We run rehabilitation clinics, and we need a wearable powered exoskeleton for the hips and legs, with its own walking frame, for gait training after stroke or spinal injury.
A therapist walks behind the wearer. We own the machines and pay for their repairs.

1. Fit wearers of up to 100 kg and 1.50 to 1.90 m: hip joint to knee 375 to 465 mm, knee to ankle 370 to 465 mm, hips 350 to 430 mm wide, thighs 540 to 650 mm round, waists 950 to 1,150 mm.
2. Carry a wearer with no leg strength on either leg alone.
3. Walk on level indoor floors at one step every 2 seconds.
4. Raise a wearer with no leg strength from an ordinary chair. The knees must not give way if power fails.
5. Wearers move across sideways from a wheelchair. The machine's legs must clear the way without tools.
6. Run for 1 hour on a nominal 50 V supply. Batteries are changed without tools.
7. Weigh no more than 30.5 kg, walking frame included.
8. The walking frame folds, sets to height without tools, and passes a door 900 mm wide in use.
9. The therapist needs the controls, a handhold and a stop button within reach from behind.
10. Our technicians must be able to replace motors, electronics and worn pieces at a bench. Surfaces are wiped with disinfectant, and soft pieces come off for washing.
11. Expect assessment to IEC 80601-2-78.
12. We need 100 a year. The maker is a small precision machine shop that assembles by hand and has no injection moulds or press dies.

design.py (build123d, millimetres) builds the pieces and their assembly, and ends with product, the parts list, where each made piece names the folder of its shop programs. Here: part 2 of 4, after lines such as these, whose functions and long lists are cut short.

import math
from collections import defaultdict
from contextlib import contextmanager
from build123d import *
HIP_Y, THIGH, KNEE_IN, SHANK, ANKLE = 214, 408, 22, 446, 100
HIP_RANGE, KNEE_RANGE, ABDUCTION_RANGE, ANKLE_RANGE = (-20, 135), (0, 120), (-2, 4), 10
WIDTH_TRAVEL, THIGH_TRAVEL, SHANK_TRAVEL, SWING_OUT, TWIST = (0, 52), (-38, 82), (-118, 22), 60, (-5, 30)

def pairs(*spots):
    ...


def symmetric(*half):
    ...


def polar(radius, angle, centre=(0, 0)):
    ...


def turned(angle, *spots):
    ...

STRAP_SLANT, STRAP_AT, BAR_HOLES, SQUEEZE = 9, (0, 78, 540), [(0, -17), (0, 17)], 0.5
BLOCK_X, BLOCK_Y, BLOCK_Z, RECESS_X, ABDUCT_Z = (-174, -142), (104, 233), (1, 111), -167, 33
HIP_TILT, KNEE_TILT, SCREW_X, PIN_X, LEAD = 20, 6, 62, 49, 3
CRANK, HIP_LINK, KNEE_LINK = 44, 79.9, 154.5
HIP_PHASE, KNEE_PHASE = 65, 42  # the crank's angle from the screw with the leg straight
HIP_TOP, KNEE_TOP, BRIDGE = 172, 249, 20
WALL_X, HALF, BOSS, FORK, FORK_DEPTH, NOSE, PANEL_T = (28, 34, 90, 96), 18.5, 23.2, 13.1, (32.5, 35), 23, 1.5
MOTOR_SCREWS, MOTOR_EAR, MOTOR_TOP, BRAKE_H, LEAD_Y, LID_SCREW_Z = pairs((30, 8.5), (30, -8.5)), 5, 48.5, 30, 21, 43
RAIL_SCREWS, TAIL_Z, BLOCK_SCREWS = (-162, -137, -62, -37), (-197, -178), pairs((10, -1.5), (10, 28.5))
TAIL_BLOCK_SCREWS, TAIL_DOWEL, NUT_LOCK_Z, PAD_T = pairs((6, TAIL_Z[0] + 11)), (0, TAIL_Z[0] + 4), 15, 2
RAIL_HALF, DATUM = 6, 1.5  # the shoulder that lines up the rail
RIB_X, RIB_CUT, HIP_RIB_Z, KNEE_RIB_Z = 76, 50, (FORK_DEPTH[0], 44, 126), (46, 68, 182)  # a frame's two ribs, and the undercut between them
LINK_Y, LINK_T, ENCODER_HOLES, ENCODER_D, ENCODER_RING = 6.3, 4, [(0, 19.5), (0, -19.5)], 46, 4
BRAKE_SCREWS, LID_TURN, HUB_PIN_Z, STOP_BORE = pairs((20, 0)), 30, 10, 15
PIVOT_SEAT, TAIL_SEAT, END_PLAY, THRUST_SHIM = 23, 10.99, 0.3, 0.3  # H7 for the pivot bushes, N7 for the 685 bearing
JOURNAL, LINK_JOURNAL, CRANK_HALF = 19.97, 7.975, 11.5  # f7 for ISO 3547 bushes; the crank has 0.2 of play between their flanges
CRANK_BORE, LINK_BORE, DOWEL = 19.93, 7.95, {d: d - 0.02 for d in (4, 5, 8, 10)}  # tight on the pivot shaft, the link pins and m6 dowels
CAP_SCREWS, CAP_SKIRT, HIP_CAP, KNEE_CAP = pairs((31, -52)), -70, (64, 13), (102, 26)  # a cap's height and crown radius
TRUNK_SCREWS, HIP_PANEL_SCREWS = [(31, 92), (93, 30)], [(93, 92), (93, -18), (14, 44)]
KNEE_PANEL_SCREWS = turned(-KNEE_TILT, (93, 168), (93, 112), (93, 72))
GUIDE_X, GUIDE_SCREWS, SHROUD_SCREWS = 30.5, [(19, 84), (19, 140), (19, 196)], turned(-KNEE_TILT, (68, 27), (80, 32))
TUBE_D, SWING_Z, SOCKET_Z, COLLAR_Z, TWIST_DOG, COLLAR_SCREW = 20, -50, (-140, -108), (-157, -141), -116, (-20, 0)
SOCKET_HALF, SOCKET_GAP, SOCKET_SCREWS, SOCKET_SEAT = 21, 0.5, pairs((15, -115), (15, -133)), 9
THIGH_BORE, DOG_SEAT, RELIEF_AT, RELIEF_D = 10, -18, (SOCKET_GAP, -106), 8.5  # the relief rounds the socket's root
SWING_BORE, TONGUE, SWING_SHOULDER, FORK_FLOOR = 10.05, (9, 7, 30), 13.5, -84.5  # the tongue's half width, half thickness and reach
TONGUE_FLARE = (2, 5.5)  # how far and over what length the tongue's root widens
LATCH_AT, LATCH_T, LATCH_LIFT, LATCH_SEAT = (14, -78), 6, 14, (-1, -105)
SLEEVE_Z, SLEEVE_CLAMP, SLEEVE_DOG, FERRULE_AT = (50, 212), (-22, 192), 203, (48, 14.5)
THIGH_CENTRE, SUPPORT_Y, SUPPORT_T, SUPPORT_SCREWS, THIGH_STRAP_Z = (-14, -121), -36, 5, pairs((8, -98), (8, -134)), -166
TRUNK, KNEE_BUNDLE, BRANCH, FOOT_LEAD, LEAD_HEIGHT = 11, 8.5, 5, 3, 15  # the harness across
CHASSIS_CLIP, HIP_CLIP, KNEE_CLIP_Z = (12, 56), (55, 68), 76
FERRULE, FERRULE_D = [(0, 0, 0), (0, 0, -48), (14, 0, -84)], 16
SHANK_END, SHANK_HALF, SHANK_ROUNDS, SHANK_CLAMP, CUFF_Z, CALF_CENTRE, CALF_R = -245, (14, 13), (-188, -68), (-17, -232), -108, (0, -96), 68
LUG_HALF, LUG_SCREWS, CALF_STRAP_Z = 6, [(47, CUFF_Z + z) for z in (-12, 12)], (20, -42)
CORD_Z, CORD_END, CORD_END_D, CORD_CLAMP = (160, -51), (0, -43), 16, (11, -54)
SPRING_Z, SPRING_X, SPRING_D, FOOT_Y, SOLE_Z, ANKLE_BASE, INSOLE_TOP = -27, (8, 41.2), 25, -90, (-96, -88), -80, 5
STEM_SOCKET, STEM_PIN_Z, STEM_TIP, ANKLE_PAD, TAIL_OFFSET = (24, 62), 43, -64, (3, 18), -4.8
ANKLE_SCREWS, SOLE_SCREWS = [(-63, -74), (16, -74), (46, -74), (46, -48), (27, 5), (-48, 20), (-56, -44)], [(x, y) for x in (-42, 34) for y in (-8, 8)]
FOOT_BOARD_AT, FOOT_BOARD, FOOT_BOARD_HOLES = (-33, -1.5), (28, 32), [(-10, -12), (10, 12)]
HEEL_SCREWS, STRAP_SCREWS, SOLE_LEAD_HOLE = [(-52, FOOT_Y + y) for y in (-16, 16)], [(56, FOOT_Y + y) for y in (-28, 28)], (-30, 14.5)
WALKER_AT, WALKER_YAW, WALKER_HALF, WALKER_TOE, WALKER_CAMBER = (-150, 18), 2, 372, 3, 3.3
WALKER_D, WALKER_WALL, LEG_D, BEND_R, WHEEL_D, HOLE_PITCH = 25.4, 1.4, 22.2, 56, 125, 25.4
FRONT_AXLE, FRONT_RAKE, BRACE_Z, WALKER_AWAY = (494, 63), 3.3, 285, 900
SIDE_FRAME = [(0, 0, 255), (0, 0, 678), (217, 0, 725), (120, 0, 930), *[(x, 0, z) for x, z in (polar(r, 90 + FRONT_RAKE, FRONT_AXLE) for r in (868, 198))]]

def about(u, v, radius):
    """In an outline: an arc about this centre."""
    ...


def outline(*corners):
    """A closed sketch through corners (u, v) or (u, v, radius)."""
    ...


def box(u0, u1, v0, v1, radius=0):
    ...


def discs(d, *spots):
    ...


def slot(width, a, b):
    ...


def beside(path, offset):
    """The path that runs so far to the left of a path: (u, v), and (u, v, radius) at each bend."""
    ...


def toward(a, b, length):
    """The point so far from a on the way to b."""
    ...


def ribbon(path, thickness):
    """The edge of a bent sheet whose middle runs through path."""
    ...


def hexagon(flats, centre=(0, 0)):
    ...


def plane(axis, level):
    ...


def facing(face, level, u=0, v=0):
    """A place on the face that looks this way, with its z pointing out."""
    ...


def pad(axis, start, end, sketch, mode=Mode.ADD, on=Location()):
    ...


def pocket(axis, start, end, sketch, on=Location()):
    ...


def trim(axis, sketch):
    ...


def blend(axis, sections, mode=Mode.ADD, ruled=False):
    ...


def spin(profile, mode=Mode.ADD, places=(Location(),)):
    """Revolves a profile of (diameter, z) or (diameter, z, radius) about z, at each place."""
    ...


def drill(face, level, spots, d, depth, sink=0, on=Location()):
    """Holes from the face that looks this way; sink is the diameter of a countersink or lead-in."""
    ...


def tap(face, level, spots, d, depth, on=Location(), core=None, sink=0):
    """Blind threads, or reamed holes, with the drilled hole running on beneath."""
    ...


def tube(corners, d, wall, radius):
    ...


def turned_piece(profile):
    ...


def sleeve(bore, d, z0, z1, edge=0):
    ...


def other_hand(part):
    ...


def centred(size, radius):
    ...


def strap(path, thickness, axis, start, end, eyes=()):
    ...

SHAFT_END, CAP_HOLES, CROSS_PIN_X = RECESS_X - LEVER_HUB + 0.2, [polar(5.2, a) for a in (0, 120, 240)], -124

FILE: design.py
# ---- Drives
KNEE_AXES = Rot(0, KNEE_TILT, 0)  # the knee drive's axes in the thigh
HIP_AXES = Rot(0, 0, 180) * Rot(0, HIP_TILT, 0)  # the hip drive's axes in the pelvis
SIDES, LATERAL = (("+y", 1), ("-y", -1)), {1: "+y", -1: "-y"}


def drive_features(top, on=Location()):
    """What both frames have: pivot seats, thrust bearing seat, wire ways, and holes for motor, rail, tail block and cap."""
    for face, k in SIDES:
        pad("y", k * HALF, k * BOSS, discs(2 * NOSE - 0.6))
        pocket("y", k * 12.5, k * HALF, outline((20, top - 34), (41, top - 34, 5), (41, top + 9), (20, top + 9)), on)
        drill(face, k * BOSS, [(0, 0)], PIVOT_SEAT, BOSS, sink=PIVOT_SEAT + 0.6)
        drill(face, k * BOSS, turned(90, *ENCODER_HOLES), 2.5, BOSS - FORK, on=on)
        tap(face, k * HALF, [(SCREW_X + x, top + z) for x, z in CAP_SCREWS], 2.5, 6, on)
    drill("+z", top, [(SCREW_X, 0)], 26, 18, sink=27, on=on)  # two 7000
    drill("+z", top, [(SCREW_X, 0)], 21, 18.4, on=on)
    drill("+z", top, [(SCREW_X, 0)], STOP_BORE, BRIDGE, on=on)  # the bridge backs the whole stop ring
    tap("+z", top, [(SCREW_X + x, y) for x, y in MOTOR_SCREWS], 4, 11, on)
    for spots, d, head, sunk in (([(0, z) for z in RAIL_SCREWS], 4.5, 8.5, 2.3), (TAIL_BLOCK_SCREWS, 5.5, 10, 2.8)):
        drill("+x", WALL_X[3], [(y, top + z) for y, z in spots], d, 6, on=on)
        drill("+x", WALL_X[3], [(y, top + z) for y, z in spots], head, sunk, on=on)
    drill("+x", WALL_X[3], [(0, top + TAIL_DOWEL[1])], DOWEL[5], 6, on=on)


def datum(start, end):
    c = WALL_X[2]
    return outline((c + 1, start), (c + 1, end), (c, end), (c - DATUM, end - 8), (c - DATUM, start + 8), (c, start))


def fork_section(start, end, radius):
    half = [(start, FORK), (27, FORK, 12), (38, 15, 12), (end, 15, radius)]
    return outline(*half, *[(x, -y, *r) for x, y, *r in reversed(half)])


def rib_undercut(levels, on=Location()):
    """Makes way for the carriage between the ribs, and leaves the rail's shoulder."""
    x, (low, seat, high) = WALL_X[2] - RIB_CUT / 2, levels
    pocket("y", -RAIL_HALF, 15, slot(RIB_CUT, (x, low), (x, high)), on)
    pocket("y", -15, -RAIL_HALF, slot(RIB_CUT, (x, low), (x, seat)) + slot(RIB_CUT, (x - DATUM, seat), (x - DATUM, high)), on)


def make_hip_frame():
    a, b, c, d = WALL_X
    lug = turned(HIP_TILT, (107.3, 14, 7), (141, 14), (141, 52), (121.1, 52, 6.5))
    level, front, roof = Rot(0, -HIP_TILT, 0), b + 2, HIP_TOP - BRIDGE
    window = [(17, 20, 4), (RIB_X, 20, 20), (RIB_X, 90, 40), (c, 118, 20), (c, roof, 3.8), (front, roof, 6.5), (front, 82, 30), (17, 34, 7)]
    with BuildPart() as p:
        pad("y", -HALF, HALF, outline(about(0, 0, NOSE), (d, -27, 5), (d, lug[0][1], 7), *lug[1:3], (d, lug[3][1], 6.5), (d, HIP_TOP), (a, HIP_TOP), (a, 82, 30), (9, 41, 12), (-10, 33, 8)))
        pocket("y", -HALF, HALF, outline(*window) - discs(2 * NOSE + 6))
        pocket("z", -30, FORK_DEPTH[0], fork_section(-40, c, 6.2))
        pad("y", -HALF, -RAIL_HALF, datum(100, HIP_TOP - 28))
        rib_undercut(HIP_RIB_Z)
        pocket("x", 126, 142, box(-30, 30, 0, 64) - discs(36, (0, ABDUCT_Z)), level)
        drill("+x", 141, [(0, ABDUCT_Z)], 20, 26, sink=21, on=level)
        drill("+y", HALF, [(-CROSS_PIN_X, ABDUCT_Z)], DOWEL[8], 2 * HALF, on=level)
        drive_features(HIP_TOP)
        for face, k in SIDES:
            tap(face, k * HALF, HIP_PANEL_SCREWS + TRUNK_SCREWS, 2.5, 6)
    return p.part


def knee_outline():
    a, _, _, d = WALL_X
    front = turned(-KNEE_TILT, (86, 24, 14), (d, 48, 20), (d, KNEE_TOP), (a, KNEE_TOP), (a, 216.1, 6.5))
    return outline(about(0, 0, NOSE), *front[:4], (front[4][0], SLEEVE_Z[1], 6.5), (-31, SLEEVE_Z[1], 12), (-31, 182, 12), (-14, 168, 8), (-14, 50, 20), (-4, 24, 6.5))


def make_knee_frame_left():
    _, b, c, _ = WALL_X
    inner, outer = KNEE_IN - 14, KNEE_IN + 14
    window = turned(-KNEE_TILT, (18, 27, 6.5), (50, 39, 20), (RIB_X, 39, 6.5), (RIB_X, 100, 40), (c, 150, 40), (c, KNEE_TOP - BRIDGE, 3.2), (b, KNEE_TOP - BRIDGE, 6.5), (b, 170, 30), (11, 132, 10), (18, 66, 30))
    with BuildPart() as p:
        pad("y", -HALF, HALF, knee_outline())
        pocket("y", -HALF, inner, outline((-45, 52), (14, 52, 8), (14, 225), (-45, 225)))
        pocket("z", 52, SLEEVE_Z[1], box(-45, 0, inner, HALF))
        pad("z", 32, SLEEVE_Z[1], outline((-14, inner), (14, inner), (14, outer, 8), (-14, outer, 8)))
        pad("y", KNEE_IN - 10, KNEE_IN + 6, box(-35, -13, 160, SLEEVE_Z[1]))
        trim("y", knee_outline())
        pocket("x", -20, 14, outline((HALF, 20), (45, 20), (45, 66), (HALF + 2.5, 32), (HALF, 32)))
        pocket("y", -HALF, HALF, outline(*window))
        pad("y", -HALF, -RAIL_HALF, datum(100, KNEE_TOP - 30), on=KNEE_AXES)
        rib_undercut(KNEE_RIB_Z, KNEE_AXES)
        pocket("z", -30, FORK_DEPTH[1], fork_section(-40, 110, 0), KNEE_AXES)
        pocket("z", 26, 46, fork_section(-40, 110, 0) & box(20, 130, -15, 15, 8.2), KNEE_AXES)
        drive_features(KNEE_TOP, KNEE_AXES)
        tap("+z", SLEEVE_Z[1], [(0, KNEE_IN)], TUBE_D, SLEEVE_Z[1] - SLEEVE_Z[0], core=19.7, sink=21)
        pocket("y", KNEE_IN - 0.75, KNEE_IN + 0.75, slot(80, (-48, 180), (-48, 230)))
        drill("+y", KNEE_IN + 6, [SLEEVE_CLAMP], 6.6, 6)
        drill("+y", KNEE_IN, [SLEEVE_CLAMP], 6, 10)
        drill("-y", inner, [(0, SLEEVE_DOG)], 4, 6)
        for face, k in SIDES:
            tap(face, k * HALF, KNEE_PANEL_SCREWS + GUIDE_SCREWS, 2.5, 6)
            drill(face, k * HALF, SHROUD_SCREWS, 3.2, 4)
    return p.part


def make_knee_frame_right():
    return other_hand(make_knee_frame_left())


def make_hip_panel():
    top = HIP_TOP + CAP_SKIRT - 0.5
    with BuildPart() as p:
        pad("y", 0, PANEL_T, outline((62, -25, 8), (95.5, -26, 8), (95.5, top, 1), (28.5, top, 1), (28.5, 82, 30), (7, 36, 4), (14, 23, 3), (27, 14, 10)))
        drill("+y", PANEL_T, HIP_PANEL_SCREWS + TRUNK_SCREWS, 2.9, PANEL_T)
    return p.part


def make_knee_panel():
    top = KNEE_TOP + CAP_SKIRT - 0.5
    with BuildPart() as p:
        pad("y", 0, PANEL_T, outline((15, 22, 2), *turned(-KNEE_TILT, (56, 33, 10), (88, 37, 6), (95.5, 52, 10), (95.5, top, 1), (25, top, 2)), (46, 206, 3), (15, 206, 3)))
        drill("+y", PANEL_T, KNEE_PANEL_SCREWS + GUIDE_SCREWS, 2.9, PANEL_T)
        pocket("y", 0, PANEL_T, slot(8, (GUIDE_X, 100), (GUIDE_X, 122)))
    return p.part


def cap_half(top, crown, side, openings=(), relief=None):
    """One half of the vented dome over a motor, which runs out into a skirt on the frame."""
    vents = [slot(2.6, (3 * k, z), (k * min(20, 9 + (z + 46) / 2), z)) for z in range(-46, 34, 8) for k in (1, -1) if not (k in openings and -40 < z < -8)]
    with BuildPart() as p:
        for wall, mode in ((0, Mode.ADD), (2, Mode.SUBTRACT)):
            spin([(0, -64), (38 - 2 * wall, -64), (66 - 2 * wall, -22, 90), (64 - 2 * wall, top - wall, crown - wall), (0, top - wall)], mode)
            skirt, ridge = centred((72.6 - 2 * wall, 41 - 2 * wall), 2.5 - wall), centred((72.6 - 2 * wall, 26 - 2 * wall), 7 - wall)
            arch = [(top - crown - 0.5 + z, centred((72.6 - 2 * crown + 2 * x, 26 - 2 * wall), 7 - wall)) for x, z in (polar(crown - wall, a) for a in range(0, 76, 15))]
            blend("z", [(CAP_SKIRT, skirt), (6, skirt), (24, ridge), *arch], mode, ruled=True)
        trim("z", box(-40, 40, side * 0.1, side * 40))
        pad("y", side * 27.5, side * 31.5, discs(9, (0, LID_SCREW_Z)))
        pocket("y", side * 21.2, side * 34, Sketch(vents + [slot(2, (-7, z), (7, z)) for z in (52, 56)]))
        for k in openings:
            pocket("y", side * 17, side * 34, box(k * 31, k * 11, -38, -10, 5))
        if relief:
            pocket("x", -40, -33, box(-HALF, HALF, CAP_SKIRT, relief))
        drill(LATERAL[side], side * 21, CAP_SCREWS, 2.9, 4)
        drill(LATERAL[side], side * 33, [(0, LID_SCREW_Z)], 3.4, 6)
        drill(LATERAL[side], side * 33, [(0, LID_SCREW_Z)], 6.2, 3)
    return p.part


def make_hip_cap_outer():
    return cap_half(*HIP_CAP, 1)


def make_hip_cap_inner():
    return cap_half(*HIP_CAP, 1, (1, -1))


def make_knee_cap_left():
    with BuildPart() as p:
        add(cap_half(*KNEE_CAP, 1, (-1,), -24))
        drill("+y", 33, [(0, KNEE_CAP[0] - 9)], 5, 20)
    return p.part


def make_knee_cap_right():
    return other_hand(make_knee_cap_left())


def make_knee_shroud():
    edge = turned(-KNEE_TILT, (20, -16), (74, 16))
    with BuildPart() as p:
        pad("y", -17, 17, discs(120))
        fillet(p.edges().filter_by(GeomType.CIRCLE), 4)
        trim("y", outline((18, -70), (90, -70), (90, edge[1][1]), edge[1], edge[0], (18, -24)))
        pad("y", -14.8, 14.8, outline(*turned(-KNEE_TILT, (54, -14), (66, 12, 10), (84, 25, 8), (91, 42, 2), (60, 42, 2), (54, 20))))
        pocket("y", -13, 13, discs(113))
        pocket("y", -15, 15, discs(113) & knee_outline())
        drill("+y", 15, SHROUD_SCREWS, 2.3, 30)
    return p.part


def make_trunk_clamp_left():
    y = HALF + PANEL_T
    with BuildPart() as p:
        pad("y", y, y + 4, slot(9, *TRUNK_SCREWS) & box(0, 96, 0, 100))
        pad("x", HIP_CLIP[0] - 8, HIP_CLIP[0] + 8, outline((y, HIP_CLIP[1] - 14), about(y + TRUNK / 2, HIP_CLIP[1], TRUNK / 2 + 2.5), (y, HIP_CLIP[1] + 14)))
        pocket("x", 0, 100, slot(TRUNK, (y - 5, HIP_CLIP[1]), (y + TRUNK / 2, HIP_CLIP[1])))
        drill("+y", y + 4, TRUNK_SCREWS, 2.9, 4)
    return p.part


def make_trunk_clamp_right():
    return other_hand(make_trunk_clamp_left())


def make_cable_guide_left():
    y = HALF + PANEL_T
    with BuildPart() as p:
        pad("z", 68, 208, outline((15, y), (39.5, y), (39.5, y + 16, 8), (15, y + 16, 8)))
        pocket("z", 68, 80, slot(KNEE_BUNDLE, (GUIDE_X, y), (GUIDE_X, y + KNEE_BUNDLE / 2)))
        pocket("y", y, y + 11, outline((25, 80), (36, 80), (36, 184, 8), (42, 191), (42, 206), (25, 196, 12)))
        drill("+y", y + 16, GUIDE_SCREWS, 5.6, 12)
        drill("+y", y + 16, GUIDE_SCREWS, 2.9, 16)
    return p.part


def make_cable_guide_right():
    return other_hand(make_cable_guide_left())


def rounded_edge(radius, start, end):
    """What rounds an edge of a face that looks along y, and runs out at both ends."""
    section = outline((0, -radius), (3, -radius), (3, 0, radius - 0.01), (3 + radius, 0), (3 + radius, 1), (0, 1))
    with BuildPart() as p:
        pad("z", start, end, section + mirror(section, Plane.YZ, mode=Mode.PRIVATE))
        for z in (start, end):
            revolve(Pos(0, 0, z) * section, Axis((0, 0, z), (0, 1, 0)))
    return p.part


def crank_features(pin, relief):
    for _, k in SIDES:
        pocket("y", k * 6, k * 16, relief)
    drill("+y", CRANK_HALF, [(0, 0)], CRANK_BORE, 2 * CRANK_HALF, sink=21)
    drill("+y", 6, [pin], LINK_BORE, 12, sink=8.8)


def make_hip_crank():  # in stance its tongue bears on the swing link's web
    angle, (wide, thick, reach), shoulder = 90 + HIP_TILT + HIP_PHASE, TONGUE, SWING_Z + SWING_SHOULDER
    pin, tip, (flare, run) = polar(CRANK, angle), SWING_Z - reach - 1, TONGUE_FLARE
    tongue = symmetric((-wide - flare, shoulder, 1.6), (-wide, shoulder - run, 14), (-wide, tip))
    with BuildPart() as p:
        pad("y", -CRANK_HALF, CRANK_HALF, outline(about(0, 0, 16), about(*pin, 8.5), (-42, -26, 20), (-22, shoulder, 6), *tongue, (18, shoulder, 2)))
        trim("x", outline(*symmetric((thick, tip), (thick, -66, 8), (CRANK_HALF, -56, 10), (CRANK_HALF, 30))) & (discs(2 * reach, (0, SWING_Z)) + box(-13, 13, SWING_Z, 30)))
        crank_features(pin, outline(*turned(angle, (70, 20), (28, 16, 7), (14, -10, 6), (-8, -17, 20), (-30, -17), (-30, -40), (70, -40))))
        drill("+x", wide, [(0, SWING_Z)], SWING_BORE, 2 * wide, sink=10.8)
    return p.part


def make_knee_crank_left():  # crank, upper shank, cuff lug and length clamp in one piece
    angle, (deep, wide), (ear, z) = 90 - KNEE_TILT - KNEE_PHASE, SHANK_HALF, SHANK_CLAMP
    pin = polar(CRANK, angle)
    with BuildPart() as p:
        pad("y", -15.5, 15.5, outline(about(0, 0, 15.5), (-15.5, -58, 2), (15.5, -58, 2), (15.5, -48, 3.2), (*polar(60, -42), 45), (*polar(58, 10), 45), about(*pin, 8.5)))
        for _, k in SIDES:
            pocket("y", k * CRANK_HALF, k * 16, outline((-30, -25), (15.5, -25, 3), (15.5, -70), (70, -70), (70, 60), (-30, 60)))
        crank_features(pin, outline(*turned(angle, (70, -16), (30, -14, 7), (16, 10, 6), (-4, 18, 20), (-30, 18), (-30, 40), (70, 40))))
        pad("z", SHANK_END, -56, centred((2 * deep, 2 * wide), 0))
        for x in (-deep - 3, deep + 3):
            for _, k in SIDES:
                add(Pos(x, k * wide, 0) * Rot(0, 0, 90 - 90 * k) * rounded_edge(6, *SHANK_ROUNDS), mode=Mode.SUBTRACT)
        pad("y", -LUG_HALF, LUG_HALF, outline((0, CUFF_Z - 36), (deep, CUFF_Z - 36), (deep, CUFF_Z - 24, 8.5), (58, CUFF_Z - 22, 10), (58, CUFF_Z + 22, 10), (deep, CUFF_Z + 24, 8.5), (deep, CUFF_Z + 36), (0, CUFF_Z + 36)))
        pad("y", -wide, wide, outline((0, SHANK_END), (0, -198), (-deep, -198), (-deep, -204, 20), (ear - 7, z + 10, 10), (ear - 7, SHANK_END, 3)))
        drill("-z", SHANK_END, [(0, 0)], TUBE_D, CORD_Z[1] - 2 - SHANK_END, sink=21)
        drill("-z", SHANK_END, [(0, 0)], 19.7, CORD_END[1] - 4 - SHANK_END)
        drill("-y", -15.5, [CORD_END], CORD_END_D, 24, sink=17)
        tap("-y", -15.5, [CORD_CLAMP], 3, 6)
        drill("+y", LUG_HALF, LUG_SCREWS, 6.6, 2 * LUG_HALF)
        pocket("y", -0.75, 0.75, slot(80, (-48, -212), (-48, -280)))
        drill("-x", -deep, [(0, -192)], 5.5, 6)
        drill("+y", wide, [SHANK_CLAMP], 10.5, 5)
        drill("+y", wide, [SHANK_CLAMP], 6.6, wide)
        drill("+y", 0, [SHANK_CLAMP], 6, wide)
        drill("-y", -wide, [(0, z)], 4, 5)
    return p.part


def make_knee_crank_right():
    return other_hand(make_knee_crank_left())


def link(length):
    with BuildPart() as p:
        pad("z", 0, LINK_T, outline(about(0, 0, 7.5), (14, -5, 20), (length - 14, -5, 20), about(length, 0, 7.5), (length - 14, 5, 20), (14, 5, 20)))
        drill("+z", LINK_T, [(0, 0), (length, 0)], 10, LINK_T)
    return p.part


def make_hip_link():
    return link(HIP_LINK)


def make_knee_link():
    return link(KNEE_LINK)


LINK_PIN = [(0, -12.2), (11, -12.2), (11, -10.5), (LINK_JOURNAL, -10.5), (LINK_JOURNAL, 10.5), (6, 10.5), (6, 11.25), (LINK_JOURNAL, 11.25), (LINK_JOURNAL, 12.1), (7.2, 12.5), (0, 12.5)]
PIVOT_END = BOSS + END_PLAY
PIVOT_SHAFT = [*[(d, -PIVOT_END - z) for d, z in ((11, 2.5), (13, 3.5), (18, 3.5), (20, 2.5), (33, 2), (35, 1), (35, 0))], (JOURNAL, -PIVOT_END), (JOURNAL, PIVOT_END - 0.7), (19, PIVOT_END), (12, PIVOT_END), (12, 8), (11, 8)]
PIVOT_NUT = [(0, -10), (10.6, -10), (12, -9.3), (12, -2), (10.4, -2), (10.4, 0), (26, 0), (26, 2.7), (6.1, 2.7), (6.1, 0.2), (0, 0.2)]
SPIGOT = 2.04 - THRUST_SHIM  # the shim is chosen to nip the outer rings by 0.04
MOTOR_HOUSING = [(21, -SPIGOT), (25.2, -SPIGOT), (25.97, 0.4 - SPIGOT), (25.97, 0), (74, 0), (74, MOTOR_EAR), (55, MOTOR_EAR), (55, 46), (51, 46), (50, 45.5), (50, 16), (47, 16), (47, 7), (21, 7)]
MOTOR_LID = [(49, 40), (49.96, 40.5), (49.96, 46), (55, 46), (55, 48), (54, MOTOR_TOP), (13, MOTOR_TOP), (13, 45), (32, 45), (32, 40)]


def make_link_pin():
    return turned_piece(LINK_PIN)


def make_pivot_shaft():
    return turned_piece(PIVOT_SHAFT)


def make_pivot_nut():  # seats on the shaft's end, and carries the encoder's magnet
    with BuildPart() as p:
        spin(PIVOT_NUT)
        drill("+z", 2.7, pairs((9, 0)), 2.6, 2.7)
    return p.part


def make_motor_housing():  # its screws stand outside, so that it comes off with the stator
    ear = [about(0, 0, 27.6), about(26.8, -15.7, -3.2), about(31, -9.5, 3), about(31, 9.5, 3), about(26.8, 15.7, -3.2)]
    with BuildPart() as p:
        spin(MOTOR_HOUSING)
        trim("z", outline(*ear, *turned(180, *ear)))
        drill("-z", 0, MOTOR_SCREWS, 4.5, MOTOR_EAR)
        drill("-z", 0, [(0, LEAD_Y)], 7, 16)
        drill("+x", 28, [(0, HUB_PIN_Z)], 4.5, 56)  # for the hub pin's punch and anvil
        for face in ("+x", "+y"):
            drill(face, 27.5, [(0, LID_SCREW_Z)], 3.2, 55)
    return p.part


def make_motor_lid():
    with BuildPart() as p:
        spin(MOTOR_LID)
        drill("+z", MOTOR_TOP, turned(LID_TURN, *ENCODER_HOLES), 2.5, 8.5)
        drill("+z", MOTOR_TOP, turned(LID_TURN, *BRAKE_SCREWS), 3, 8.5)
        for face in ("+x", "+y"):
            drill(face, 25, [(0, LID_SCREW_Z)], 3, 50)
    return p.part


def rotor_hub_profile(extra):
    top = MOTOR_TOP + extra + 3
    return [(9, 6), (19, 6), (19, 16), (26, 16), (26, 19), (21.96, 19), (21.96, 35.5), (21, 36), (10, 36), (10, top - 0.5), (9, top), (6.1, top), (6.1, top - 2.5), (0, top - 2.5), (0, 28), (8, 28), (8, 6.5)]


def make_hip_rotor_hub():
    with BuildPart() as p:
        spin(rotor_hub_profile(0))
        drill("+x", 10, [(0, HUB_PIN_Z)], 3, 20)
    return p.part


def make_knee_rotor_hub():  # longer, with a flat for the brake's disc
    with BuildPart() as p:
        spin(rotor_hub_profile(BRAKE_H))
        drill("+x", 10, [(0, HUB_PIN_Z)], 3, 20)
        pocket("x", 4.2, 6, box(-6, 6, MOTOR_TOP, 90))
    return p.part

def make_carriage():  # about the link pin
    x, base = SCREW_X - PIN_X, 77 - PIN_X
    with BuildPart() as p:
        pad("y", -13.5, 13.5, outline((-8, -8, 7), (6.5, -8, 6), (6.5, 9, 3.2), (base - 3, 9, 2.1), (base - 3, -6), (base, -6), (base, 33), (base - 3, 33), (base - 3, 19), (-8, 19, 6)))
        for _, k in SIDES:
            pocket("y", k * 6, k * 14, box(-20, 14, -20, 9))
        drill("+z", 19, [(x, 0)], 18, 12.5)  # M18 x 1, the ball nut's nose
        drill("+z", 19, [(x, 0)], 17, 14.5)
        drill("+x", base, BLOCK_SCREWS, 3.4, 3)
        drill("+y", 13.5, [(x, NUT_LOCK_Z)], 3, 6)
        drill("+y", 6, [(0, 0)], LINK_BORE, 12, sink=8.8)
    return p.part


def make_tail_block():  # about the screw; it takes the drive's whole thrust at the flexion stop
    with BuildPart() as p:
        pad("z", *TAIL_Z, outline((-8, -13, 6), (28, -13, 4.5), (28, 13, 4.5), (-8, 13, 6)))
        pocket("z", TAIL_Z[0], TAIL_Z[0] + 7, box(-10, 12, -14, 14))
        drill("+z", TAIL_Z[1], [(0, 0)], TAIL_SEAT, 5.5, sink=11.8)
        drill("+z", TAIL_Z[1], [(0, 0)], 9, 8)
        pocket("z", TAIL_Z[1] - 4, TAIL_Z[1], box(14, 30, -14, 14))
        tap("+x", 28, TAIL_BLOCK_SCREWS, 5, 11)
        tap("+x", 28, [TAIL_DOWEL], DOWEL[5], 9, core=4.7)
    return p.part


def crank_pin(angle):
    return polar(CRANK, 90 - angle)


def carriage_z(angle, length):
    x, z = crank_pin(angle)
    return z + math.sqrt(length ** 2 - (PIN_X - x) ** 2)


def stop(height):  # round the screw
    with BuildPart() as p:
        pad("z", 0, height, box(-3.2, 9.7, -13, 13, 1) - discs(15))
    return p.part


def stop_height(top, angle, length):
    """A stop stands on the tail block, and brings its pad within 1 mm of the carriage's nut plate at full flexion."""
    return math.floor(carriage_z(angle, length) + 8.8 - PAD_T - top - TAIL_Z[1])


def make_stop_pad():
    return stop(PAD_T)


def make_hip_stop():
    return stop(stop_height(HIP_TOP, HIP_PHASE + HIP_RANGE[1], HIP_LINK))


def make_knee_stop():
    return stop(stop_height(KNEE_TOP, KNEE_PHASE + KNEE_RANGE[1], KNEE_LINK))


def make_encoder_ring():
    with BuildPart() as p:
        spin(sleeve(33, 45, 0, ENCODER_RING))
        drill("+z", ENCODER_RING, ENCODER_HOLES, 2.9, ENCODER_RING)
    return p.part


def make_pivot_cover():
    with BuildPart() as p:
        spin([(46.8, 0), (50, 0), (50, 12.5, 3), (0, 12.5), (0, 11), (46.8, 11, 1.5)])
        pad("z", ENCODER_RING + 1, 11.5, discs(8.4, *ENCODER_HOLES))
        drill("+z", 12.5, ENCODER_HOLES, 5.4, 4.5)
        drill("+z", 12.5, ENCODER_HOLES, 2.9, 8)
        pocket("x", -26, -20, box(-6, 6, -3, 10, 2))
    return p.part


# ---- Bought parts of the drives, about the screw at the top of the frame
def make_ball_screw():
    with BuildPart() as p:
        spin([(0, TAIL_Z[1] - 6), (5, TAIL_Z[1] - 6), (5, TAIL_Z[1] - 0.5), (6.5, TAIL_Z[1] - 0.5), (6.5, TAIL_Z[1] + 1), (12, TAIL_Z[1] + 1), (12, -21), (14, -21), (14, -18),
              (10, -18), (10, -3.5), (8.8, -3.5), (8.8, -1.5), (10, -1.5), (10, 6), (7.98, 6), (7.98, 25.5), (7, 26), (0, 26)])
        drill("+x", 5, [(0, HUB_PIN_Z)], 3, 10)
    return p.part


def make_ball_nut():
    return turned_piece([(12.1, 11), (18, 11), (18, 19), (22, 19), (22, 41), (12.1, 41)])


def make_lock_nut():
    with BuildPart() as p:
        spin(sleeve(10, 18, 0, 7.6, 1))
        pocket("z", 0, 8, Sketch([Rot(0, 0, 90 * k) * box(7.5, 10, -1.5, 1.5) for k in range(4)]))
    return p.part


def make_guide_rail():  # size 12, tapped from below
    with BuildPart() as p:
        pad("x", 20, 28, box(-RAIL_HALF, RAIL_HALF, -177, -24))
        drill("+x", 28, [(0, z) for z in RAIL_SCREWS], 4, 8)
    return p.part


def make_guide_block():  # size 12, extra long, holes 20 by 30
    with BuildPart() as p:
        pad("x", 15, 25, box(-13.5, 13.5, -14.7, 41.7))
        pocket("x", 19.95, 25, box(-6.05, 6.05, -15, 42))
        drill("-x", 15, BLOCK_SCREWS, 3, 3.5)
    return p.part


def make_stator():
    return turned_piece([(32, 12), (46, 12, 1), (46, 16), (49.96, 16), (49.96, 34), (46, 34), (46, 38, 1), (32, 38), (32, 34), (30, 34), (30, 16), (32, 16)])


def make_rotor():
    return turned_piece(sleeve(22, 29, 19, 35))


def make_brake_body():
    with BuildPart() as p:
        spin([(33, 0), (56, 0), (56, BRAKE_H), (13, BRAKE_H), (13, 8), (33, 8)])
        drill("+z", BRAKE_H, BRAKE_SCREWS, 3.4, BRAKE_H)
        drill("+z", BRAKE_H, BRAKE_SCREWS, 6, 7)
        drill("+z", BRAKE_H, ENCODER_HOLES, 2.5, 8)
    return p.part


def make_brake_disc():
    with BuildPart() as p:
        pad("z", 1, 7.9, discs(31) - (discs(10.04) & box(-6, 4.22, -6, 6)))
    return p.part


def make_inner_ring(bore, d, width):
    return turned_piece(sleeve(bore, bore + 0.32 * (d - bore), 0, width))


def make_outer_ring(bore, d, width):
    return turned_piece(sleeve(bore + 0.32 * (d - bore) + 0.1, d, 0, width, 0.3))


def make_bush(bore, d, length, flange=0):  # ISO 3547: a flange is the wall turned out, and counts in the length
    wall = (d - bore) / 2
    return turned_piece([(bore, wall - length), (d, wall - length), (d, 0), (flange, 0), (flange, wall), (bore, wall)] if flange else sleeve(bore, d, -length, 0))


# ---- Thigh
def make_swing_link():
    """Shut, its web lies on the crank's tongue; swung out, the flats of its cheeks meet the crank's shoulders. Its foot is one half of the thigh tube's socket."""
    (low, high), (wide, thick, _) = SOCKET_Z, TONGUE
    flat = [(y, SWING_Z + z, r) for y, z, r in turned(-SWING_OUT, (6, SWING_SHOULDER, 2), (14.5, SWING_SHOULDER, 2))]
    back = [(-12, -91, 8.5), (SUPPORT_Y, -91, 2), (SUPPORT_Y, low, 2)]  # solid from the socket to the thigh support
    with BuildPart() as p:
        pad("x", -SOCKET_HALF, SOCKET_HALF, outline(about(0, SWING_Z, 11.5), *back, (14, low, 2), (14, -90.5, 12), (19, -82, 12), *reversed(flat)))
        for face, k in (("+x", 1), ("-x", -1)):
            pocket("x", k * 18, k * SOCKET_HALF, box(-40, 40, high, 0))
            drill(face, k * SOCKET_HALF, [RELIEF_AT], RELIEF_D, 14)
        pocket("z", low, high, box(-30, 30, -SOCKET_GAP, 20) + discs(TUBE_D))
        pocket("y", -20, thick, box(-wide - 0.1, wide + 0.1, FORK_FLOOR, 0, 5.2))
        pocket("y", thick, 20, box(-wide - 0.1, wide + 0.1, -71.5, 0, 3.2))
        for y, room in ((-20, wide + 1.7), (10, wide + TONGUE_FLARE[0] + 1.3)):  # the cheeks and their flats clear the tongue's root
            pocket("y", y, 20, box(-room, room, SWING_Z - 12, 0, 5.2))
        pocket("y", SUPPORT_Y, 20, slot(LATCH_T + 0.3, (0, -60), (0, -93.4)))
        drill("+x", 18, [(0, SWING_Z)], DOWEL[10], 36, sink=10.8)
        drill("+x", 18, [LATCH_AT], DOWEL[4], 36)
        drill("+z", -90, [(0, LATCH_SEAT[0])], 5.8, -90 - LATCH_SEAT[1])
        drill("-y", SUPPORT_Y, [(0, TWIST_DOG)], 6.6, DOG_SEAT - SUPPORT_Y)
        drill("-y", DOG_SEAT, [(0, TWIST_DOG)], 5, 10)
        tap("+y", -SOCKET_GAP, SOCKET_SCREWS, 5, 12.5)
        tap("-y", SUPPORT_Y, SUPPORT_SCREWS, 5, 13)
    return p.part


def make_socket_cap():  # four screws draw it onto the thigh tube, and so hold the thigh's rotation
    with BuildPart() as p:
        pad("z", SOCKET_Z[0], SOCKET_Z[1] - 0.5, outline(*symmetric((SOCKET_HALF, SOCKET_GAP), (SOCKET_HALF, 14))) - discs(TUBE_D))
        drill("+y", 14, SOCKET_SCREWS, 5.5, 14)
        drill("+y", 14, SOCKET_SCREWS, 9.5, 14 - SOCKET_SEAT)
    return p.part


LATCH_SPRING = dict(wire=0.7, outer=5.4, active_coils=10, free_length=21, fitted_length=16.5)


def make_latch_lever():  # its hook stands behind the tongue, level with its pivot; lifting the tail lets go
    hook, sole = -TONGUE[1] - 0.15, LATCH_SEAT[1] + LATCH_SPRING["fitted_length"]
    with BuildPart() as p:
        pad("x", -LATCH_T / 2, LATCH_T / 2, outline(about(*LATCH_AT, 5.5), (8, -81, 1.5), (hook, -81, 0.6), (hook, -76), (-9, -76, 1), (-18, -82.5, 1.5), (-13, sole, 3), (14, sole, 3), (14, -108, 10),
                                                    (18, -116, 6), (19, -127, 1.2), (22, -127, 1.2), (21.5, -114, 8), (18, -106, 10)))
        drill("+x", LATCH_T / 2, [LATCH_AT], 4.05, LATCH_T)
    return p.part


def make_latch_spring():
    return turned_piece(sleeve(LATCH_SPRING["outer"] - 2 * LATCH_SPRING["wire"], LATCH_SPRING["outer"], 0, LATCH_SPRING["fitted_length"]))


THIGH_TUBE = sleeve(THIGH_BORE, TUBE_D - 0.04, SLEEVE_Z[0] + 1 - THIGH - THIGH_TRAVEL[0], SOCKET_Z[1], 0.8)
SHANK_SLIDER = sleeve(14, TUBE_D - 0.04, STEM_SOCKET[0], SHANK - 172, 0.8)
THIGH_KEYWAY, SHANK_KEYWAY = [SLEEVE_DOG - THIGH - t for t in THIGH_TRAVEL], [SHANK + SHANK_CLAMP[1] + t for t in SHANK_TRAVEL]
THIGH_TICKS, SHANK_TICKS, TWIST_SLOT, KEYWAY_DEPTH, TICK_DEPTH = range(-275, -160, 10), range(83, 224, 10), (0.8, -4.5), 1.6, 0.2


def telescope_features(keyway, ticks):
    """A keyway on the inner side, whose ends are the stops, and the scale on the outer side."""
    pocket("y", -11, KEYWAY_DEPTH - TUBE_D / 2, slot(4.1, *[(0, z) for z in keyway]))
    pocket("y", TUBE_D / 2 - TICK_DEPTH, 11, Sketch([box(-6, 6, z - 0.75, z + 0.75) for z in ticks]))


def make_thigh_tube_left():
    with BuildPart() as p:
        spin(THIGH_TUBE)
        telescope_features(THIGH_KEYWAY, THIGH_TICKS)
        pocket("y", -11, -3, slot(5.1, *[(x, TWIST_DOG) for x in TWIST_SLOT]))
    return p.part


def make_thigh_tube_right():
    return other_hand(make_thigh_tube_left())


def make_thigh_collar():
    half = (COLLAR_Z[1] - COLLAR_Z[0]) / 2
    with BuildPart() as p:
        pad("z", -half, half, outline((-26, -9, 3), (-15, -9, 3.2), (-10, -15, 9), (12, -15, 10), (24, 0, 20), about(*FERRULE_AT, 12), (20, 15, 20), (-9, 15, 9), (-13.5, 7, 3.2), (-26, 7, 3)))
        drill("+z", half, [(0, 0)], TUBE_D, 2 * half, sink=21)
        pocket("z", -half, half, box(-40, 0, -0.75, 0.75))
        drill("+y", 7, [COLLAR_SCREW], 5.5, 7)
        drill("+y", 0, [COLLAR_SCREW], 5, 11)
        drill("+z", half, [FERRULE_AT], FERRULE_D + 0.1, 2 * half)
        drill("+y", FERRULE_AT[1] + 12, [(FERRULE_AT[0], 0)], 4, 5)
    return p.part


def make_ferrule_bush():  # the harness slides over its round lip
    return turned_piece([(11, -5), (12.9, -5), (12.9, 0), (FERRULE_D, 0), (FERRULE_D, 3, 0.6), (11, 3, 1.8)])


def make_cable_ferrule():
    with BuildPart() as p:
        tube(FERRULE, FERRULE_D, 1.5, 60)
    return p.part


def arc_band(centre, inner, outer, start, end):
    fan = [polar(2 * outer, start + (end - start) * k / 4, centre) for k in range(5)]
    return (discs(2 * outer, centre) - discs(2 * inner, centre)) & outline(centre, *fan)


SUPPORT_MIDDLE, SUPPORT_ROLL = SUPPORT_Y - SUPPORT_T / 2, 50
SUPPORT_REAR, SUPPORT_FRONT = (-48, SUPPORT_MIDDLE, 60), (34, SUPPORT_MIDDLE, 42.5)
SUPPORT_BAND = (*polar(54, -SUPPORT_ROLL, SUPPORT_FRONT), 76)
THIGH_SUPPORT = [polar(54, SUPPORT_ROLL - 180, SUPPORT_REAR), SUPPORT_REAR, SUPPORT_FRONT, SUPPORT_BAND, (SUPPORT_BAND[0], -140)]
THIGH_ANCHOR = Pos(*toward(THIGH_SUPPORT[0], SUPPORT_REAR, 10), THIGH_STRAP_Z) * Rot(0, 0, 90 + SUPPORT_ROLL) * facing("+x", SUPPORT_T / 2)
THIGH_PAD = beside(THIGH_SUPPORT, -SUPPORT_T / 2 - 2)
BAND_END = [toward(SUPPORT_BAND, SUPPORT_FRONT, 31), *THIGH_SUPPORT[-2:]]
STRAP_END = beside(BAND_END, SUPPORT_T / 2 + 3)
STRAP_START = beside([polar(75, SUPPORT_ROLL - 180, SUPPORT_REAR), polar(30, SUPPORT_ROLL - 180, SUPPORT_REAR)], SUPPORT_T / 2 + 2)
STRAP_Y, STRAP_REAR_R, STRAP_FRONT_R = -201.5, 82, 64
THIGH_STRAP = [STRAP_START[1], (*STRAP_START[0], 55), (STRAP_START[0][0], STRAP_Y, STRAP_REAR_R), (STRAP_END[1][0], STRAP_Y, STRAP_FRONT_R), STRAP_END[1], STRAP_END[0]]


def part_way(corner, sense, angle):
    """Runs only so far round one of the thigh strap's two inner bends, and ends there."""
    x, y, radius = corner
    leg = radius * math.tan(math.radians(angle / 2))
    turn = (x + sense * (leg - radius), y, radius)
    return [turn, polar(leg + 3, 90 - sense * (90 - angle), turn)]


TONGUE_TIP = part_way(THIGH_STRAP[2], -1, 30)[::-1]
THIGH_TAPE, THIGH_TONGUE = beside([*TONGUE_TIP, *THIGH_STRAP[3:]], 2.5), beside([*TONGUE_TIP, *part_way(THIGH_STRAP[3], 1, 82)], 5)


def thigh_shell(path, thickness):
    """A plate whose top edge falls away round both rolls into two bands, with a notch in the lower edge between them."""
    low, notch, high = -194, -156, -86
    with BuildPart() as p:
        pad("z", low, high, ribbon(path, thickness))
        for (x, y, radius), k, top, notch_angle in ((SUPPORT_REAR, 1, -138, 30), (SUPPORT_FRONT, -1, -120, 48)):
            roll = lambda angle: Pos(x + k * radius * math.tan(math.radians(SUPPORT_ROLL / 2)), y - radius) * Rot(0, 0, k * angle)
            edge = [(SUPPORT_ROLL * step / 8, top + (high + 0.5 - top) * math.cos(step * math.pi / 16) ** 2) for step in range(9)]
            loft([roll(angle) * plane("x", 0).location * box(radius - 12, radius + 6, z, high + 5) for angle, z in edge], mode=Mode.SUBTRACT)
            pocket("x", 0, -k * 120, box(-30, radius + 6, top, high + 5), roll(SUPPORT_ROLL))
            pocket("y", radius - 50, radius + 6, outline((-k * 8, low - 2), (-k * 8, low), (0, low, 6), (0, notch, 8), (k * 60, notch), (k * 60, low - 2)), roll(notch_angle))
    return p.part


def make_thigh_support_left():  # rolled plate
    with BuildPart() as p:
        add(thigh_shell(THIGH_SUPPORT, SUPPORT_T))
        drill("-y", SUPPORT_Y - SUPPORT_T, SUPPORT_SCREWS, 5.5, SUPPORT_T, sink=11.2)
        drill("+z", 0, BAR_HOLES, 4, SUPPORT_T, on=THIGH_ANCHOR)
    return p.part


def make_thigh_support_right():
    return other_hand(make_thigh_support_left())


def make_thigh_pad_left():
    return thigh_shell(THIGH_PAD, 4)


def make_thigh_pad_right():
    return other_hand(make_thigh_pad_left())


def make_thigh_strap():  # loop-faced: clamped behind, it closes on the hook tape in front
    with BuildPart() as p:
        add(strap(THIGH_STRAP, 4, "z", -28, 28))
        drill("-z", 0, BAR_HOLES, 4.4, 4, on=Pos(0, 0, -THIGH_STRAP_Z) * THIGH_ANCHOR)
    return p.part


def make_thigh_tape():  # runs on from the support over a padded tongue, so that the strap closes on thighs of 520 to 680
    return strap(THIGH_TAPE, 1, "z", -25, 25)


def make_thigh_tongue():
    return strap(THIGH_TONGUE, 4, "z", -28, 28)


THIGH_BINDING = beside([toward(*THIGH_STRAP[:2], 23), *THIGH_STRAP[1:]], -2.5)


def make_thigh_binding():
    return strap(THIGH_BINDING, 1, "z", -3.5, 3.5)


# ---- Shank
def make_shank_slider():  # about the ankle axis
    with BuildPart() as p:
        spin(SHANK_SLIDER)
        telescope_features(SHANK_KEYWAY, SHANK_TICKS)
        drill("+y", 11, [(0, STEM_PIN_Z)], 5, 22)
    return p.part


CUFF_FACE, CUFF_SCREWS = CALF_CENTRE[0] + CALF_R + 6, [(CALF_CENTRE[1] + y, 0) for y in (-9, 9)]


def make_cuff_arm():
    x, y = CUFF_FACE, CALF_CENTRE[1] - 17
    with BuildPart() as p:
        pad("z", -20, 20, outline((36, -LUG_HALF, 1), (36, -15, 6), (x, -48, 46), (x, y, 2), (x + 11, y, 5), (x + 11, -38, 56), (58, -12, 6), (58, -LUG_HALF, 1)))
        for k in (1, -1):
            pocket("z", k * 11, k * 20, box(30, 110, -130, -30))
        tap("+y", -LUG_HALF, [(u, z - CUFF_Z) for u, z in LUG_SCREWS], 6, 12)
        drill("+x", x + 11, CUFF_SCREWS, 5, 11)
    return p.part


CALF_START = 72
CALF_ANCHOR = Rot(0, 0, CALF_START) * facing("+x", CALF_R + 4)


def make_shin_shell_left():  # about the calf's middle
    spots = [(y - CALF_CENTRE[1], z) for y, z in CUFF_SCREWS]
    with BuildPart() as p:
        pad("z", -82, 52, arc_band((0, 0), CALF_R - 3.5, CALF_R + 1, -78, 78))
        trim("y", box(18, 120, -82, 52, 12))
        pad("x", CALF_R - 6, CUFF_FACE, outline(*symmetric((8, -76, 5), (19, -20, 20), (19, 20, 20), (8, 48, 5))))
        for z in CALF_STRAP_Z:
            anchor = Pos(0, 0, z) * CALF_ANCHOR
            pad("z", -7, 0, centred((22, 50), 3), on=anchor)
            drill("+z", 0, BAR_HOLES, 4.5, 9, on=anchor)
            pocket("z", -9, -2.4, Sketch([outline(*hexagon(7.4, hole)) for hole in BAR_HOLES]), anchor)
        pocket("z", -90, 60, discs(2 * CALF_R - 7))
        drill("+x", CUFF_FACE, spots, 5.5, 12)
        drill("-x", 55, spots, 10, CUFF_FACE - 61)
    return p.part


def make_shin_shell_right():
    return other_hand(make_shin_shell_left())


def make_shin_pad():
    return strap(SHIN_PAD, 8, "z", -76, 46)


PAD_R = CALF_R - 7.5
SHIN_PAD = [polar(1, -160, polar(PAD_R, -70)), (PAD_R / math.cos(math.radians(70)), 0, PAD_R), polar(1, 160, polar(PAD_R, 70))]


def wrap_path(radius, *angles):
    """A strap that touches a circle at these angles, and is rolled between them."""
    corners = [(*polar(radius / math.cos(math.radians(b - a) / 2), (a + b) / 2), radius - 2) for a, b in zip(angles, angles[1:])]
    return [polar(radius, angles[0]), *corners, polar(radius, angles[-1])]


CALF_TAPE = wrap_path(CALF_R + 1.5, 284, 342)
CALF_STRAP = [*turned(CALF_START, (CALF_R + 5.5, -11), (CALF_R + 5.5, CALF_R + 3.5, 58)), *wrap_path(CALF_R + 3.5, CALF_START + 90, 223, 284, 342)[1:]]
CALF_BINDING = beside([toward(*CALF_STRAP[:2], 20), *CALF_STRAP[1:]], -2)


def make_calf_strap():  # loop-faced: clamped on the outer side, it closes on the hook tape on the inner side
    with BuildPart() as p:
        add(strap(CALF_STRAP, 3, "z", -25, 25))
        drill("-z", 0, BAR_HOLES, 4.4, 3, on=CALF_ANCHOR)
    return p.part


def make_calf_tape():
    return strap(CALF_TAPE, 1, "z", -25, 25)


def make_calf_binding():
    return strap(CALF_BINDING, 1, "z", -3.5, 3.5)


def make_shank_cord():
    return turned_piece(sleeve(6, 11, 0, SHANK + CORD_Z[1] - CORD_Z[0]))


def make_upper_cord_end():  # its latching socket lies flush with the shank's inner face
    return turned_piece(sleeve(0, CORD_END_D - 0.1, -24, 0, 0.5))


def make_cord_clamp():  # keeps the cord's end in, and holds the foot's lead beside its plug
    reach = CORD_END[1] - CORD_CLAMP[1]
    with BuildPart() as p:
        pad("x", -4, 4, outline((-4.5, 0), (reach + 4, 0), (reach + 4, LEAD_HEIGHT + 3, 2), (reach - 4, LEAD_HEIGHT + 3, 2), (reach - 6, 3, 1), (-4.5, 3, 1)))
        pocket("y", 0, reach + 4, discs(FOOT_LEAD, (0, LEAD_HEIGHT)) + box(-0.9, 0.9, LEAD_HEIGHT, 20))
        drill("+z", 3, [(0, 0)], 3.4, 3)
    return p.part


def make_lower_cord_end():  # with the cord's straight tail, which passes behind the stem's pin
    with BuildPart() as p:
        pad("z", CORD_Z[0] - 10, CORD_Z[0], discs(13.9))
        pad("z", 14, CORD_Z[0] - 10, discs(4, (TAIL_OFFSET, 0)))
    return p.part


# ---- Ankle and foot
STEM_BORE = TUBE_D - 0.07  # tight on the ground slider


def make_ankle_stem():
    (low, high), half = STEM_SOCKET, SPRING_X[0]
    with BuildPart() as p:
        pad("y", -12.9, 12.9, outline(*symmetric((half, STEM_TIP, 1), (half, -10.5, 6.2), (14, -5, 8), (14, high, 2))))
        drill("+y", 12.9, [(0, 0)], 14, 26, sink=14.8)
        drill("+z", high, [(0, 0)], STEM_BORE, high - low, sink=21)
        drill("+z", high, [(0, 0)], 14.5, high - 13)
        drill("-x", -14, [(0, 17.5)], 8.5, 14)
        drill("-x", -half, [(0, SPRING_Z)], DOWEL[10], 2 * half)
        drill("+y", 12.9, [(0, STEM_PIN_Z)], DOWEL[5], 26)
    return p.part


def ankle_outline():
    return outline((-70, ANKLE_BASE, 4), (52, ANKLE_BASE, 4), (52, -9, 12), about(0, 4, 25), (-28, 22, 7), (-53, 27, 5))


def make_ankle_frame():
    face = SPRING_X[0] + ANKLE_PAD[0]
    (a, low), (b, high) = turned(ANKLE_RANGE, (face, -71), (face, -43))
    with BuildPart() as p:
        pad("y", -14, 14, ankle_outline())
        pocket("y", -14, 14, outline((-a, low, 3.2), (a, low, 3.2), (b, high, 1), (45, high, 3.2), (45, -13, 3.2), (32, -11, 10), (19, 2, 6), (20.4, 15.5, 1.5), (32, 15.5), (32, 40), (-34, 40), (-34, 19, 2),
                                     (-39, 15.5, 3.2), (-49, 15.5, 3.2), (-52, -19, 3.2), (-48, -21, 1), (-48, high, 3.2), (-b, high, 1)))
        drill("+y", 14, ANKLE_SCREWS, 4, 28)
        drill("+x", 52, [(0, SPRING_Z)], 8, 7)
        drill("-x", -70, [(0, SPRING_Z)], 14, 11)
        drill("-x", -59, [(0, SPRING_Z)], 8, 12)
        tap("-z", ANKLE_BASE, SOLE_SCREWS, 6, 14)
    return p.part


def make_ankle_pad():
    with BuildPart() as p:
        pad("z", 0, ANKLE_PAD[0], centred((24, ANKLE_PAD[1]), 1))
    return p.part


def make_ankle_cover():
    with BuildPart() as p:
        pad("y", -2, 2, ankle_outline())
        drill("+y", 2, ANKLE_SCREWS, 4.5, 4)
        drill("+y", 2, [(0, 0)], 10, 4)
    return p.part


def make_ankle_plate():  # on the foot's side: carries the board, and lets the sole's leads in
    x, z = FOOT_BOARD_AT
    with BuildPart() as p:
        add(make_ankle_cover())
        drill("+y", 2, [(x + u, z + v) for u, v in pairs(*FOOT_BOARD_HOLES)], 2.5, 4)
        drill("+y", 2, [SOLE_LEAD_HOLE], 8.5, 4)
    return p.part


ANKLE_PIN = [(0, -18), (9.2, -18), (9.98, -17.6), (9.98, -14), (11.97, -14), (11.97, 14), (9.98, 14), (9.98, 17.6), (9.2, 18), (0, 18)]
SEAT_T = 2.5
SPRING_SEAT = [(0, 0), (23, 0), (23, SEAT_T), (12.5, SEAT_T), (11.7, SEAT_T + 0.4), (11.7, 6.5), (10.7, 7), (0, 7)]


def make_ankle_pin():
    return turned_piece(ANKLE_PIN)


def make_spring_seat():
    return turned_piece(SPRING_SEAT)


def make_ankle_spring():
    return turned_piece(sleeve(SPRING_D / 2, SPRING_D, 0, SPRING_X[1] - SPRING_X[0]))


def make_ankle_block():  # doubles the sole plate from the ankle to the shoe
    with BuildPart() as p:
        pad("z", -4, 4, outline((-52, 19, 10), (-52, -24, 10), (-42, -38, 4), (50, -38, 28), (50, 19, 12)))
        drill("+z", 4, SOLE_SCREWS, 6.6, 8)
    return p.part


STRAP_BUSH = [(4.5, 0), (9, 0), (9, 3), (20, 3), (20, INSOLE_TOP - 0.5), (19, INSOLE_TOP), (9, INSOLE_TOP), (4.5, INSOLE_TOP - 2.25)]


def make_strap_bush():  # seats on the sole plate, squeezes the strap, and lies flush with the insole
    return turned_piece(STRAP_BUSH)


def sole_outline(tab=True, inset=0):
    y = FOOT_Y
    side = [(84, y + 54, 70), (50, 19, 12), (-52, 19, 10), (-52, -24, 10), (-36, y + 44, 6)] if tab else [(50, y + 46 - inset, 200)]
    return outline(about(-24, y, 43 - inset), (50, y - 44 + inset, 200), about(135, y - 2, 54 - inset), about(175, y - 4, 42 - inset), about(130, y + 2, 52 - inset), *side)


SOLE_T, TREAD_T, SOLE_SUNK = SOLE_Z[1] - SOLE_Z[0], ANKLE + SOLE_Z[0], 2
SOLE_FLUTES = [((x0, FOOT_Y + y), (x1, FOOT_Y + y)) for x0, x1, y in ((-32, 20, -29), (-36, 0, -10), (-36, -14, 9), (90, 184, -29), (120, 200, -10), (140, 196, 9))]


def make_sole_plate_left():  # milled all round, with a wide sweep from the ankle's tab to the ball of the foot
    with BuildPart() as p:
        pad("z", -SOLE_T, 0, sole_outline())
        pocket("z", -SOLE_T, -3, Sketch([slot(14, *ends) for ends in SOLE_FLUTES]))
        drill("+z", 0, SOLE_SCREWS, 6.6, SOLE_T)
        drill("-z", -SOLE_T, SOLE_SCREWS, 11, SOLE_SUNK)
        drill("+z", 0, HEEL_SCREWS + STRAP_SCREWS, 4, SOLE_T)
    return p.part


def make_sole_plate_right():
    return other_hand(make_sole_plate_left())


def make_tread():
    with BuildPart() as p:
        pad("z", -TREAD_T / 2, TREAD_T / 2, sole_outline())
        drill("+z", TREAD_T / 2, SOLE_SCREWS, 12, TREAD_T)
    return p.part


def insole_outline():
    x = STRAP_SCREWS[0][0]
    return (sole_outline(False, 8) & box(-44, 230, -200, 0)) - [box(x - 26, x + 26, FOOT_Y + k * 15, FOOT_Y + k * 60, 3) for k in (1, -1)]


def make_sole_sensor():  # film with a toe and a heel zone, and a tail toward the ankle
    with BuildPart() as p:
        pad("z", -0.5, 0.5, insole_outline() + box(-30, -18, -60, -41))
    return p.part


def make_insole():
    with BuildPart() as p:
        pad("z", -2, 2, insole_outline())
    return p.part


def make_heel_cup():  # about the middle of the heel, on the sole plate
    spots = [(x + 24, y - FOOT_Y) for x, y in HEEL_SCREWS]
    with BuildPart() as p:
        pad("z", 0, 44, arc_band((0, 0), 40, 43.5, 105, 255))
        trim("y", outline((-50, 0), (-12, 0), (-18, 44, 8), (-50, 44)))
        pad("z", 0, INSOLE_TOP, discs(82) & box(-50, -21, -50, 50))
        for y in (-26, 6):
            pocket("x", -50, -25, box(y, y + 20, 10, 28, 4))
        drill("+z", INSOLE_TOP, spots, 4.5, INSOLE_TOP, sink=9)
    return p.part


INSTEP, BUCKLE_RIVETS = [(0, 94, 36), (48, 52, 4)], pairs((17, 0))
FOOT_STRAP = [(-16, 2), (-48, 2, 7), (-48, 52, 40), INSTEP[0], toward(*INSTEP, 60)]
LADDER_STRAP = beside([(16, 7), (48, 7, 1), INSTEP[1], toward(*INSTEP, 4)], -5.5)


def make_foot_strap():
    with BuildPart() as p:
        pad("x", -25, 25, ribbon(FOOT_STRAP, 4))
        drill("+z", 4, [(0, STRAP_SCREWS[0][1] - FOOT_Y)], 9, 4)
        drill("+z", 0, BUCKLE_RIVETS, 4.1, 4, on=buckle_place())
    return p.part


def buckle_place():
    return on_strap(Rot(0, 0, 90), *INSTEP, 0.68, 2) * Rot(0, 0, 90)


def make_ladder_strap():
    with BuildPart() as p:
        pad("x", -10, 10, ribbon(LADDER_STRAP, 3))
        drill("+z", 3, [(0, STRAP_SCREWS[1][1] - FOOT_Y)], 9, 3)
        pocket("x", -8, 8, Sketch([outline((y, 5), (y, 4), (y + 2.5, 5)) for y in range(-16, 36, 3)]), buckle_place())
    return p.part


def make_ratchet_buckle():
    with BuildPart() as p:
        pad("z", 0, 8, centred((26, 30), 2))
        pad("x", -11, 11, outline((-13, 8), (13, 8), (22, 20, 2), (16, 22, 2), (-8, 16, 5)))
        pad("z", 0, 2, slot(12, *BUCKLE_RIVETS) - discs(4.1, *BUCKLE_RIVETS))
        pocket("y", -16, 16, box(-10.2, 10.2, 2, 5))
        pocket("z", 8, 24, slot(12, (0, 2), (0, 10)))
    return p.part


# ---- Walker
FRONT_LEG = Pos(FRONT_AXLE[0], 0, FRONT_AXLE[1]) * Rot(0, -FRONT_RAKE, 0)  # at the axle, z up the leg
HEIGHT_HOLES = [318 + HOLE_PITCH * k for k in range(11)]
BUTTON_HOLE, FOLD, CATCH_BORE = 7.7, 95, 25.8
BUTTON_Z, FRONT_CLAMP_Z, SLEEVE_SPAN, SLEEVE_D, STRETCH = HEIGHT_HOLES[5], 222, (580, 742), 28.6, 0.8
CATCH_RIVETS, COLLAR_RIVET, COLLAR_TOP, CATCH_Z = (12, 42), -8, SLEEVE_SPAN[0] - 0.3, SLEEVE_SPAN[1]
BOLT_R, BOLT_D, BOLT_LIFT, CATCH_T, PADDLE = 21, 6, 5, 4, [(-18.7, 40), (-36, 40, 10), (-50, 60, 10), (-82, 64)]


def side_frame_place(side):
    return Pos(0, side * WALKER_HALF, 1.3) * Rot(0, 0, -side * WALKER_TOE) * Rot(side * WALKER_CAMBER, 0, 0)


def make_side_frame():
    with BuildPart() as p:
        tube(SIDE_FRAME, WALKER_D, WALKER_WALL, BEND_R)
        drill("+y", 13, [(0, z) for z in HEIGHT_HOLES], BUTTON_HOLE, 26)
        drill("+y", 13, [(0, z - FRONT_AXLE[1]) for z in HEIGHT_HOLES], BUTTON_HOLE, 26, on=FRONT_LEG)
        drill("+y", 13, [*[(0, CATCH_Z + z) for z in CATCH_RIVETS], (0, COLLAR_TOP + COLLAR_RIVET)], 4.1, 26, on=FRONT_LEG)
    return p.part


REAR_LEG, WHEEL_LEG, HINGE_SLEEVE = sleeve(LEG_D - 3, LEG_D, 10, 480), sleeve(LEG_D - 3, LEG_D, -16, 420), sleeve(SLEEVE_D - 2.4, SLEEVE_D, *SLEEVE_SPAN)


def make_rear_leg():
    with BuildPart() as p:
        spin(REAR_LEG)
        drill("+y", 12, [(0, BUTTON_Z)], BUTTON_HOLE, 24)
    return p.part


def make_front_leg():
    with BuildPart() as p:
        spin(WHEEL_LEG)
        drill("+y", 12, [(0, 0)], 8.2, 24)
        drill("+y", 12, [(0, BUTTON_Z - FRONT_AXLE[1])], BUTTON_HOLE, 24)
    return p.part


def make_snap_button():  # its spring lies inside the leg
    sides = [facing(face, 0) for face, _ in SIDES]
    with BuildPart() as p:
        pad("x", -4.5, 4.5, ribbon([(8.2, 6), (8.2, -8, 20), (4, -45, 3), (-4, -45, 3), (-8.2, -8, 20), (-8.2, 6)], 0.6))
        spin([(0, 8), (7.5, 8), (7.5, 16, 3), (0, 16)], places=sides)
        spin([(0, 7), (6.3, 7), (6.3, 15.4, 2.4), (0, 15.4)], Mode.SUBTRACT, sides)
    return p.part


BRACE = [(16, 0, BRACE_Z), (60, 0, BRACE_Z), *[tuple((FRONT_LEG * Pos(x, 0, FRONT_CLAMP_Z)).position) for x in (-250, -16)]]


def make_brace():
    with BuildPart() as p:
        tube(BRACE, LEG_D, 1.5, 100)
        drill("+y", 12, [(BRACE_SCREW[0], BRACE_Z)], 4.5, 24)
        drill("+y", 12, [(-BRACE_SCREW[0], FRONT_CLAMP_Z)], 4.5, 24, on=FRONT_LEG)
    return p.part


CLAMP_SCREWS, BRACE_SCREW, BRACE_GRIP = [(19, 17), (19, -17), (-18, 0)], (29, 0), 12.2
